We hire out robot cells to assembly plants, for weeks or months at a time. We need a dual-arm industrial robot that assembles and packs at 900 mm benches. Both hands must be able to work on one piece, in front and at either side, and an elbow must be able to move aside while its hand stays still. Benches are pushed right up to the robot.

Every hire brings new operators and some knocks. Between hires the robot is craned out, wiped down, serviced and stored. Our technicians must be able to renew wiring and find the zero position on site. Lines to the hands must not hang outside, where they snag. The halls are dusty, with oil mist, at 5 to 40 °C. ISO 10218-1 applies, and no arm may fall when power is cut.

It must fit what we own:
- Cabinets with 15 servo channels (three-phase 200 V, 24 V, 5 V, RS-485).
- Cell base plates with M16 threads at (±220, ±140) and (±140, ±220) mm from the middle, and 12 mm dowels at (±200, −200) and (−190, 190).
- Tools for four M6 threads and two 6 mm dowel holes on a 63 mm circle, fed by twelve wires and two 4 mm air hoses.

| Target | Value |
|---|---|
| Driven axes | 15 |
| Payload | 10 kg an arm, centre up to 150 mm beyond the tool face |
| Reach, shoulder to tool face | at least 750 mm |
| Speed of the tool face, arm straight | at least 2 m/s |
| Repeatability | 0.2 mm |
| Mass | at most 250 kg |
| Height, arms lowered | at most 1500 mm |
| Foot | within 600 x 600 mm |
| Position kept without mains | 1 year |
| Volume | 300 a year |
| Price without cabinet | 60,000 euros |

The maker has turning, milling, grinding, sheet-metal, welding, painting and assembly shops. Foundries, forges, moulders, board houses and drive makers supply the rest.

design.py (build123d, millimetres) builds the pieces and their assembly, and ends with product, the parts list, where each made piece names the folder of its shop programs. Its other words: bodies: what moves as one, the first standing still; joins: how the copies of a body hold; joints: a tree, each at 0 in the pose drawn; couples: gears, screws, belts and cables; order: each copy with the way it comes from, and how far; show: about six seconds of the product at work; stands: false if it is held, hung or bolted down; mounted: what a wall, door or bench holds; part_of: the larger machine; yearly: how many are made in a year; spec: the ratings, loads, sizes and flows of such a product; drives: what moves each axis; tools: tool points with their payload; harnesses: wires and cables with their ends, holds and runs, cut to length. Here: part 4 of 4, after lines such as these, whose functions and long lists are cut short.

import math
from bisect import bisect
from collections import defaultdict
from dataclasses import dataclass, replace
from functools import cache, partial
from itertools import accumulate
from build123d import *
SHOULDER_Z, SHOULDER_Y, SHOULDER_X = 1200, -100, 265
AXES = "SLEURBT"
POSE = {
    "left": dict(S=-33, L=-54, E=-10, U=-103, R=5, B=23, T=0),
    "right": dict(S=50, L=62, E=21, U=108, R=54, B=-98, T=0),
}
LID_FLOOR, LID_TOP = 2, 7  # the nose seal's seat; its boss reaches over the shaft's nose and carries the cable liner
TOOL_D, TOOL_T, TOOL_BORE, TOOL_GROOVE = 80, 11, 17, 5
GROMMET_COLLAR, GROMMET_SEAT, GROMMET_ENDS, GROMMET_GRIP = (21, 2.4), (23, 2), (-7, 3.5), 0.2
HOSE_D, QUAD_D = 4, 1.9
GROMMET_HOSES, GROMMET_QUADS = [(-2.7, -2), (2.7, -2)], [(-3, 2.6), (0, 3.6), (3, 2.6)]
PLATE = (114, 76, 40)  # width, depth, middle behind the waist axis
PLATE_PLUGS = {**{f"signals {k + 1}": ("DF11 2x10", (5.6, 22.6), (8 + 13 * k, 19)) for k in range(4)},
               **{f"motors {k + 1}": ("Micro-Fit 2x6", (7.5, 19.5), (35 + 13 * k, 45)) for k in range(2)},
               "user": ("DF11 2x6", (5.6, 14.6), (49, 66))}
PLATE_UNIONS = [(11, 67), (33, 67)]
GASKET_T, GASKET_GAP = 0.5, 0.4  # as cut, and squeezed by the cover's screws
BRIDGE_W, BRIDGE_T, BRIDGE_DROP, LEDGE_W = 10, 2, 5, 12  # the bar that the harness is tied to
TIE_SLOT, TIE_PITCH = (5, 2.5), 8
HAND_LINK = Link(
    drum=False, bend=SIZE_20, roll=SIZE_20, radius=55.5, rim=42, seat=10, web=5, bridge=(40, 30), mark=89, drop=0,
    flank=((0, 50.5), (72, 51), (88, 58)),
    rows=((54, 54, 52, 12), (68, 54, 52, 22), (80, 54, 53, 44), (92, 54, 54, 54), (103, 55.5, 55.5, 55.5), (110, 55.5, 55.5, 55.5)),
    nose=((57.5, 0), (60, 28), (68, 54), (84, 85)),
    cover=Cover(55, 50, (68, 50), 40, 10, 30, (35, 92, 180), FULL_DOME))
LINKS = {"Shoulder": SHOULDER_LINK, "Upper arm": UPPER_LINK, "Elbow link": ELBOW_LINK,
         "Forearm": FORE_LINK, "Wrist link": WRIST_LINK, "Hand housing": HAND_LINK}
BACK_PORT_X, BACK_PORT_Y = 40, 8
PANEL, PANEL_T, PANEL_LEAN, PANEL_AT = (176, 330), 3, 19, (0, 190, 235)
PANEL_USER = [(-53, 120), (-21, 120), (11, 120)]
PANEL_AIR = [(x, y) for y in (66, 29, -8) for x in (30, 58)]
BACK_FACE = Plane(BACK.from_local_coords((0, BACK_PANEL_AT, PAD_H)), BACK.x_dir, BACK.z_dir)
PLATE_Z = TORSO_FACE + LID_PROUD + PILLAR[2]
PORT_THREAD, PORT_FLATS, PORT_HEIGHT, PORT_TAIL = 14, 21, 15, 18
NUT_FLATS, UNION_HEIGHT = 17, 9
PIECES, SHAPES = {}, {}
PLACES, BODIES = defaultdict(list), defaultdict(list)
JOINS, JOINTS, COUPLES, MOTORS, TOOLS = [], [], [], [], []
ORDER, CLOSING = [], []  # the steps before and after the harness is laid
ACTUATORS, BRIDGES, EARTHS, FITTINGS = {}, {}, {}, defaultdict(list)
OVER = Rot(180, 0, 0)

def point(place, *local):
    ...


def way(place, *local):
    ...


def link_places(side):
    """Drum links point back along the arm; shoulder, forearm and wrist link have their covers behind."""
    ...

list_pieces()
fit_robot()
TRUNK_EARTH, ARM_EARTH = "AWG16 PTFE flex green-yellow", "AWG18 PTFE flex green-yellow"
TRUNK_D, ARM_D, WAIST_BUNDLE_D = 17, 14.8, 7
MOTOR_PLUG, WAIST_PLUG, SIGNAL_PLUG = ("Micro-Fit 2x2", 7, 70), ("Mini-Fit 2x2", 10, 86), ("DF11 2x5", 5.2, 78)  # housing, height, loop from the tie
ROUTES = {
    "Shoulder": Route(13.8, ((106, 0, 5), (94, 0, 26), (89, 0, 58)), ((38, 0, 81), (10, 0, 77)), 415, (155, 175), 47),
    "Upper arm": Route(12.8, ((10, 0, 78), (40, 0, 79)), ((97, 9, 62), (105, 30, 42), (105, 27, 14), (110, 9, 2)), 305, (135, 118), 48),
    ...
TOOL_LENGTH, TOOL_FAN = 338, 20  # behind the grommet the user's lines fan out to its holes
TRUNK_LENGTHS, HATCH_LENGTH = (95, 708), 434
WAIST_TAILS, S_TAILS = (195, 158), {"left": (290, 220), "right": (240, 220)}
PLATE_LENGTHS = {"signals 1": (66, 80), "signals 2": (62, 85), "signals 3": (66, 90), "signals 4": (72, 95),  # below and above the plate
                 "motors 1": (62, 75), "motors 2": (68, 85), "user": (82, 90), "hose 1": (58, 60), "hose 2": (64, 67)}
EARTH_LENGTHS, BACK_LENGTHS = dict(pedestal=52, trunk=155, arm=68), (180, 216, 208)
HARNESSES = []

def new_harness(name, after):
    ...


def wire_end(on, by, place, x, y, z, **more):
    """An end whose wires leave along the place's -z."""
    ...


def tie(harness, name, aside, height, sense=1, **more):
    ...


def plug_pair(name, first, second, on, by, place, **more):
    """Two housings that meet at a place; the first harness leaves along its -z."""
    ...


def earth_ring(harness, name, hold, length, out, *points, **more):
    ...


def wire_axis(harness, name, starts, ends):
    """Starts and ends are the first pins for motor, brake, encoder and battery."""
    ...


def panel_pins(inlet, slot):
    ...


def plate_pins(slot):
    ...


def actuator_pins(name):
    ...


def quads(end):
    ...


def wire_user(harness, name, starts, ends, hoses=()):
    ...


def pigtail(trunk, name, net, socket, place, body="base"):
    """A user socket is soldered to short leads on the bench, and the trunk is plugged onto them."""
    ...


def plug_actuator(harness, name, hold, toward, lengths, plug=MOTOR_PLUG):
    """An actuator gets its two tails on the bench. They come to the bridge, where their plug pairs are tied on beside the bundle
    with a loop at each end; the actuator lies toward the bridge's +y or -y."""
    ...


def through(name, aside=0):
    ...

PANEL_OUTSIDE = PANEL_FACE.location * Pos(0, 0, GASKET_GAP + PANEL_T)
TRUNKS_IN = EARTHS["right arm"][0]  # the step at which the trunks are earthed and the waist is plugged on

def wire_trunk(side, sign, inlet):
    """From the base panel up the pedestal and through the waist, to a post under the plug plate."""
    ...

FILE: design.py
def wire_tool(arm, side, grommet, place):
    """The grommet grips each hose and quad. Their 220 mm tails, which lie in the gripper and get their plug last, are left off"""
    body, grip, face = f"{side} tool flange", GROMMET_ENDS[0] / 2, TOOL_T - LID_TOP
    arm["holds"]["tool"] = {"at": point(place, 0, 0, grip - TOOL_FAN), "along": way(place, 0, 0, 1), "body": body}
    ends = [f"tool {k + 1}" for k in range(len(GROMMET_HOSES + GROMMET_QUADS))]
    for end, (x, y) in zip(ends, GROMMET_HOSES + GROMMET_QUADS):
        arm["holds"][f"{end} grip"] = {"by": grommet, "at": point(place, x, y, grip), "along": way(place, 0, 0, 1), "after": grommet}
        arm["ends"][end] = {"by": "open", "body": body, "at": point(place, x, y, face), "out": way(place, 0, 0, -1), "pitch": 0.5}
        arm["runs"].append(["tool", TOOL_FAN, f"{end} grip", face - grip, end])
    wire_user(arm, f"{side} tool", quads("user"), [(end, 1) for end in ends[2:]], zip(("hose 1", "hose 2"), ends))


def wire_arm(side, sign, inlet):
    """From the plug plate out to the flange. It is led from one open cover to the next with its contacts crimped, and then they snap into their housings."""
    trunk, arm, hold = wire_trunk(side, sign, inlet), new_harness(f"{side} arm", ACTUATORS[f"{side} T"]["ready"]), "torso"
    tie(arm, hold, -sign * TIE_PITCH, -ARM_D / 2)
    for name, (by, _, (x, y)) in PLATE_PLUGS.items():
        plug_pair(name, trunk, arm, "Plug plate-1", by, Pos(sign * x, y, PLATE_Z + BRIDGE_T / 2))
        arm["ends"][name]["fitted_in_place"] = True  # in front of the back opening
    for k, (on, (x, y)) in enumerate(zip(FITTINGS["Hose union"][inlet - 1::2], PLATE_UNIONS), 1):
        trunk["ends"][f"hose {k}"] = wire_end(on, "fitting", Pos(sign * x, y, PLATE_Z + BRIDGE_T), 0, 0, -PORT_TAIL)
        arm["ends"][f"hose {k}"] = wire_end(on, "fitting", Pos(sign * x, y, PLATE_Z + BRIDGE_T) * OVER, 0, 0, -UNION_HEIGHT)
    for name, (below, above) in PLATE_LENGTHS.items():
        trunk["runs"].append(["post", below, name])
        arm["runs"].append([name, above, hold])
    earthed = earth_ring(arm, f"{side} arm", hold, EARTH_LENGTHS["arm"], (sign, 0, 0))
    for slot, axis in enumerate(AXES):
        wire_axis(arm, f"{side} {axis}", plate_pins(slot), actuator_pins(f"{side} {axis}"))
    plug_actuator(arm, f"{side} S", hold, 1, S_TAILS[side])
    lead = [[sign * TIE_PITCH, SHOULDER_Y + 70, SHOULDER_Z - 16], [sign * 14, SHOULDER_Y + 16, SHOULDER_Z]]
    for slot, (name, place) in enumerate(link_places(side).items()):
        route, body, link = ROUTES[name], f"{side} {name.lower()}", LINKS[name]
        toward = 1 if link.drum else -1
        tie(arm, body, 0, BRIDGE_T + route.across / 2, toward)
        joint, to_tie = f"{side} {AXES[slot]}", [point(place, *at) for at in route.to_tie]
        arm["runs"].append([hold, route.length, *lead, *through(joint, -HOSE_D * (link is HAND_LINK)), *to_tie, body])
        if link is HAND_LINK:
            untied = [hold, TOOL_LENGTH, *lead, *through(joint, HOSE_D), *to_tie, point(BRIDGES[body][1], 0, 0, BRIDGE_T + route.across + HOSE_D)]
        hold, lead = body, [point(place, *at) for at in route.onward]
        plug_actuator(arm, f"{side} {AXES[slot + 1]}", hold, toward, route.tails)
        ring = earth_ring(arm, body, hold, route.earth, (0, 1, 0))
        arm["wires"].append(["PE", earthed, ring, ARM_EARTH])
        earthed = ring
    # The user's wires and hoses turn with the flange. Their last tie is in the wrist link, so that its twist spreads through both bores
    arm["runs"].append([*untied, *lead, through(f"{side} T")[0], "tool"])
    wire_tool(arm, side, *FITTINGS["Flange grommet"][inlet - 1])
    return trunk


def wire_robot():
    left, right = wire_arm("left", 1, 1), wire_arm("right", -1, 2)
    tie(left, "hatch", 0, -WAIST_BUNDLE_D / 2, after=TRUNKS_IN)
    left["runs"].append({"via": ["base", HATCH_LENGTH, [20, 80, 560], "hatch"], "cover": "braid"})
    wire_axis(left, "waist", panel_pins(1, len(AXES)), actuator_pins("waist"))
    plug_actuator(left, "waist", "hatch", 1, WAIST_TAILS, WAIST_PLUG)
    left["wires"].append(["PE", "stud.1", earth_ring(left, "pedestal", "hatch", EARTH_LENGTHS["pedestal"], (-1, 0, 0), after=TRUNKS_IN), TRUNK_EARTH])
    back, past = BACK_FACE.location * Pos(0, 0, GASKET_GAP + PANEL_T), [-8, PLATE[2] - PLATE[1] / 2 - 12, PLATE_Z - 12]
    pigtail(right, "user 3", "back", FITTINGS["User inlet"][2], PANEL_OUTSIDE * Pos(PANEL_USER[2]))
    pigtail(right, "back", "back", FITTINGS["User socket"][0], back * Pos(0, BACK_PORT_Y), "torso")
    for k, (on, side) in enumerate(zip(FITTINGS["Air port"][len(PANEL_AIR):], (-1, 1)), 1):
        right["ends"][f"back air {k}"] = wire_end(on, "fitting", back, side * BACK_PORT_X, BACK_PORT_Y, -PORT_TAIL)
    right["runs"] += [["post", length, past, end] for end, length in zip(("back", "back air 1", "back air 2"), BACK_LENGTHS)]
    wire_user(right, "back", quads("user 3"), quads("back"), [("air 5", "back air 1"), ("air 6", "back air 2")])


wire_robot()


def posture(waist, *angles):
    """A move to these angles of the left arm, with the right arm as its mirror image."""
    move = {f"{side} {axis}": sign * angle - POSE[side][axis] for side, sign in (("left", 1), ("right", -1)) for axis, angle in zip(AXES, angles)}
    return {"waist": waist, **move}


SHOW = [{"move": posture(-85, -45, -42, 0, -62, 0, -76, 90), "seconds": 1.4},
        {"move": posture(-85, -45, -58, 0, -58, 0, -64, 90), "seconds": 0.6},
        {"move": posture(0, -100, -40, 0, -94, 0, -46, 145), "seconds": 1.1},
        {"move": posture(85, -45, -58, 0, -58, 0, -64, 90), "seconds": 1.1},
        {"move": posture(85, -20, -25, -50, -70, 60, -40, 0), "seconds": 0.9},
        {"move": dict.fromkeys(posture(*[0] * 8), 0), "seconds": 1.4}]


def copies(piece):
    shape = SHAPES[piece]()
    return [place * shape for place in PLACES[piece]]


if __name__ == "__main__":
    assembly = Compound(children=[
        *copies("Pedestal"),  # Pedestal
        *copies("Floor washer"),  # Floor washer
        *copies("Floor bolt"),  # Floor bolt
        *copies("Tie bridge 60"),  # Tie bridge 60
        *copies("Button screw M3x8"),  # Button screw M3x8
        *copies("Earth screw M4x6"),  # Earth screw M4x6
        *copies("Frame 40"),  # Frame 40
        *copies("Shaft seal 40"),  # Shaft seal 40
        *copies("Stator 40"),  # Stator 40
        *copies("Hollow shaft 40"),  # Hollow shaft 40
        *copies("Bearing outer ring 40"),  # Bearing outer ring 40
        *copies("Bearing inner ring 40"),  # Bearing inner ring 40
        *copies("Shim ring 40"),  # Shim ring 40
        *copies("Key 4x16"),  # Key 4x16
        *copies("Rotor yoke 40"),  # Rotor yoke 40
        *copies("Rotor magnets 40"),  # Rotor magnets 40
        *copies("Brake hub 40"),  # Brake hub 40
        *copies("Circlip 40"),  # Circlip 40
        *copies("Brake 40"),  # Brake 40
        *copies("Brake disc 40"),  # Brake disc 40
        *copies("Encoder board"),  # Encoder board
        *copies("Screw M2x6"),  # Screw M2x6
        *copies("Disc hub 40"),  # Disc hub 40
        *copies("Code disc 40"),  # Code disc 40
        *copies("Set screw"),  # Set screw
        *copies("Rear cap 40"),  # Rear cap 40
        *copies("Liner bush 40"),  # Liner bush 40
        *copies("Screw M3x18"),  # Screw M3x18
        *copies("Brim O-ring 40"),  # Brim O-ring 40
        *copies("Flexspline 40"),  # Flexspline 40
        *copies("Output bearing ring 40"),  # Output bearing ring 40
        *copies("Crossed rollers 40"),  # Crossed rollers 40
        *copies("Output seal 40"),  # Output seal 40
        *copies("Circular spline 40"),  # Circular spline 40
        *copies("Wave generator 40"),  # Wave generator 40
        *copies("Gear screw M6x45"),  # Gear screw M6x45
        *copies("Screw M3x8"),  # Screw M3x8
        *copies("Output lid 40"),  # Output lid 40
        *copies("Cable liner 40"),  # Cable liner 40
        *copies("Dowel 8x16"),  # Dowel 8x16
        *copies("Frame screw M8x35"),  # Frame screw M8x35
        *copies("Dowel 6x12"),  # Dowel 6x12
        *copies("Waist flange"),  # Waist flange
        *copies("Screw M6x18"),  # Screw M6x18
        *copies("Torso"),  # Torso
        *copies("Link screw M8x30"),  # Link screw M8x30
        *copies("Pillar"),  # Pillar
        *copies("Plug plate"),  # Plug plate
        *copies("Hose union"),  # Hose union
        *copies("Panel nut"),  # Panel nut
        *copies("Tie post"),  # Tie post
        *copies("Button screw M4x8"),  # Button screw M4x8
        *copies("Button screw M4x10"),  # Button screw M4x10
        *copies("Tie bridge 140"),  # Tie bridge 140
        *copies("Torso cap"),  # Torso cap
        *copies("Frame 32"),  # Frame 32
        *copies("Shaft seal 32"),  # Shaft seal 32
        *copies("Stator 32"),  # Stator 32
        *copies("Hollow shaft 32"),  # Hollow shaft 32
        *copies("Bearing outer ring 32"),  # Bearing outer ring 32
        *copies("Bearing inner ring 32"),  # Bearing inner ring 32
        *copies("Shim ring 32"),  # Shim ring 32
        *copies("Key 3x14"),  # Key 3x14
        *copies("Rotor yoke 32"),  # Rotor yoke 32
        *copies("Rotor magnets 32"),  # Rotor magnets 32
        *copies("Brake hub 32"),  # Brake hub 32
        *copies("Circlip 32"),  # Circlip 32
        *copies("Brake 32"),  # Brake 32
        *copies("Brake disc 32"),  # Brake disc 32
        *copies("Disc hub 32"),  # Disc hub 32
        *copies("Code disc 32"),  # Code disc 32
        *copies("Rear cap 32"),  # Rear cap 32
        *copies("Liner bush 32"),  # Liner bush 32
        *copies("Brim O-ring 32"),  # Brim O-ring 32
        *copies("Flexspline 32"),  # Flexspline 32
        *copies("Output bearing ring 32"),  # Output bearing ring 32
        *copies("Crossed rollers 32"),  # Crossed rollers 32
        *copies("Output seal 32"),  # Output seal 32
        *copies("Circular spline 32"),  # Circular spline 32
        *copies("Wave generator 32"),  # Wave generator 32
        *copies("Gear screw M5x35"),  # Gear screw M5x35
        *copies("Output lid 32"),  # Output lid 32
        *copies("Cable liner 32"),  # Cable liner 32
        *copies("Dowel 5x10"),  # Dowel 5x10
        *copies("Frame screw M5x40"),  # Frame screw M5x40
        *copies("Shoulder"),  # Shoulder
        *copies("Link screw M5x20"),  # Link screw M5x20
        *copies("Access plug M8"),  # Access plug M8
        *copies("Tie bridge 96"),  # Tie bridge 96
        *copies("Shoulder gasket"),  # Shoulder gasket
        *copies("Shoulder cover"),  # Shoulder cover
        *copies("Cover screw M4x12"),  # Cover screw M4x12
        *copies("Upper arm"),  # Upper arm
        *copies("Drain plug"),  # Drain plug
        *copies("Upper arm gasket"),  # Upper arm gasket
        *copies("Upper arm cover"),  # Upper arm cover
        *copies("Frame 25"),  # Frame 25
        *copies("Shaft seal 25"),  # Shaft seal 25
        *copies("Stator 25"),  # Stator 25
        *copies("Hollow shaft 25"),  # Hollow shaft 25
        *copies("Bearing outer ring 25"),  # Bearing outer ring 25
        *copies("Bearing inner ring 25"),  # Bearing inner ring 25
        *copies("Shim ring 25"),  # Shim ring 25
        *copies("Rotor yoke 25"),  # Rotor yoke 25
        *copies("Rotor magnets 25"),  # Rotor magnets 25
        *copies("Brake hub 25"),  # Brake hub 25
        *copies("Circlip 25"),  # Circlip 25
        *copies("Brake 25"),  # Brake 25
        *copies("Brake disc 25"),  # Brake disc 25
        *copies("Disc hub 25"),  # Disc hub 25
        *copies("Code disc 25"),  # Code disc 25
        *copies("Rear cap 25"),  # Rear cap 25
        *copies("Liner bush 25"),  # Liner bush 25
        *copies("Brim O-ring 25"),  # Brim O-ring 25
        *copies("Flexspline 25"),  # Flexspline 25
        *copies("Output bearing ring 25"),  # Output bearing ring 25
        *copies("Crossed rollers 25"),  # Crossed rollers 25
        *copies("Output seal 25"),  # Output seal 25
        *copies("Circular spline 25"),  # Circular spline 25
        *copies("Wave generator 25"),  # Wave generator 25
        *copies("Gear screw M4x30"),  # Gear screw M4x30
        *copies("Output lid 25"),  # Output lid 25
        *copies("Cable liner 25"),  # Cable liner 25
        *copies("Dowel 4x8"),  # Dowel 4x8
        *copies("Frame screw M4x25"),  # Frame screw M4x25
        *copies("Elbow link"),  # Elbow link
        *copies("Link screw M4x16"),  # Link screw M4x16
        *copies("Access plug M6"),  # Access plug M6
        *copies("Elbow link gasket"),  # Elbow link gasket
        *copies("Elbow link cover"),  # Elbow link cover
        *copies("Forearm"),  # Forearm
        *copies("Forearm gasket"),  # Forearm gasket
        *copies("Forearm cover"),  # Forearm cover
        *copies("Frame 20"),  # Frame 20
        *copies("Shaft seal 20"),  # Shaft seal 20
        *copies("Stator 20"),  # Stator 20
        *copies("Hollow shaft 20"),  # Hollow shaft 20
        *copies("Bearing outer ring 20"),  # Bearing outer ring 20
        *copies("Bearing inner ring 20"),  # Bearing inner ring 20
        *copies("Shim ring 20"),  # Shim ring 20
        *copies("Key 2x12"),  # Key 2x12
        *copies("Rotor yoke 20"),  # Rotor yoke 20
        *copies("Rotor magnets 20"),  # Rotor magnets 20
        *copies("Brake hub 20"),  # Brake hub 20
        *copies("Circlip 20"),  # Circlip 20
        *copies("Brake 20"),  # Brake 20
        *copies("Brake disc 20"),  # Brake disc 20
        *copies("Disc hub 20"),  # Disc hub 20
        *copies("Code disc 20"),  # Code disc 20
        *copies("Rear cap 20"),  # Rear cap 20
        *copies("Liner bush 20"),  # Liner bush 20
        *copies("Brim O-ring 20"),  # Brim O-ring 20
        *copies("Flexspline 20"),  # Flexspline 20
        *copies("Output bearing ring 20"),  # Output bearing ring 20
        *copies("Crossed rollers 20"),  # Crossed rollers 20
        *copies("Output seal 20"),  # Output seal 20
        *copies("Circular spline 20"),  # Circular spline 20
        *copies("Wave generator 20"),  # Wave generator 20
        *copies("Gear screw M3x25"),  # Gear screw M3x25
        *copies("Output lid 20"),  # Output lid 20
        *copies("Cable liner 20"),  # Cable liner 20
        *copies("Frame screw M4x20"),  # Frame screw M4x20
        *copies("Dowel 3x8"),  # Dowel 3x8
        *copies("Roll flange"),  # Roll flange
        *copies("Screw M3x12"),  # Screw M3x12
        *copies("Wrist link"),  # Wrist link
        *copies("Link screw M4x20"),  # Link screw M4x20
        *copies("Wrist link gasket"),  # Wrist link gasket
        *copies("Wrist link cover"),  # Wrist link cover
        *copies("Hand housing"),  # Hand housing
        *copies("Link screw M3x12"),  # Link screw M3x12
        *copies("Hand housing gasket"),  # Hand housing gasket
        *copies("Hand housing cover"),  # Hand housing cover
        *copies("Hollow shaft 20T"),  # Hollow shaft 20T
        *copies("Flexspline 20T"),  # Flexspline 20T
        *copies("Output bearing ring 20T"),  # Output bearing ring 20T
        *copies("Crossed rollers 20T"),  # Crossed rollers 20T
        *copies("Output seal 20T"),  # Output seal 20T
        *copies("Circular spline 20T"),  # Circular spline 20T
        *copies("Wave generator 20T"),  # Wave generator 20T
        *copies("Gear screw M3x20"),  # Gear screw M3x20
        *copies("Screw M3x6"),  # Screw M3x6
        *copies("Cable liner 20T"),  # Cable liner 20T
        *copies("Flange grommet"),  # Flange grommet
        *copies("Tool flange"),  # Tool flange
        *copies("Button screw M3x4"),  # Button screw M3x4
        *copies("Base panel gasket"),  # Base panel gasket
        *copies("Base panel"),  # Base panel
        *copies("Air port"),  # Air port
        *copies("Air plug"),  # Air plug
        *copies("User inlet"),  # User inlet
        *copies("Screw M3x5"),  # Screw M3x5
        *copies("Power inlet"),  # Power inlet
        *copies("Power inlet B"),  # Power inlet B
        *copies("Signal inlet"),  # Signal inlet
        *copies("Signal inlet B"),  # Signal inlet B
        *copies("Jack post"),  # Jack post
        *copies("Earth stud"),  # Earth stud
        *copies("Earth washer"),  # Earth washer
        *copies("Earth nut"),  # Earth nut
        *copies("Standoff"),  # Standoff
        *copies("Battery board"),  # Battery board
        *copies("Screw M4x10"),  # Screw M4x10
        *copies("Battery lid gasket"),  # Battery lid gasket
        *copies("Battery lid"),  # Battery lid
        *copies("Back panel gasket"),  # Back panel gasket
        *copies("Back panel"),  # Back panel
        *copies("User socket"),  # User socket
        *copies("Home key"),  # Home key
        *copies("Crown lid gasket"),  # Crown lid gasket
        *copies("Crown lid"),  # Crown lid
        *copies("Waist hatch gasket"),  # Waist hatch gasket
        *copies("Waist hatch"),  # Waist hatch
    ])

product = {
    "name": "Dual-arm industrial robot, 15 axes, 10 kg an arm",
    "yearly": 300,
    "pieces": PIECES,
    "bodies": dict(BODIES),
    "joins": JOINS,
    "joints": JOINTS,
    "couples": COUPLES,
    "drives": MOTORS,
    "tools": TOOLS,
    "harnesses": HARNESSES,
    "order": ORDER + CLOSING,
    "show": SHOW,
    "stands": False,  # it is bolted to the cell's base plate
    "mounted": ["Pedestal-1"],
    "part_of": "robot cell",
    "spec": {"grams": 220000, "mates": [[tool["on"], "PCD 63"] for tool in TOOLS]},
}
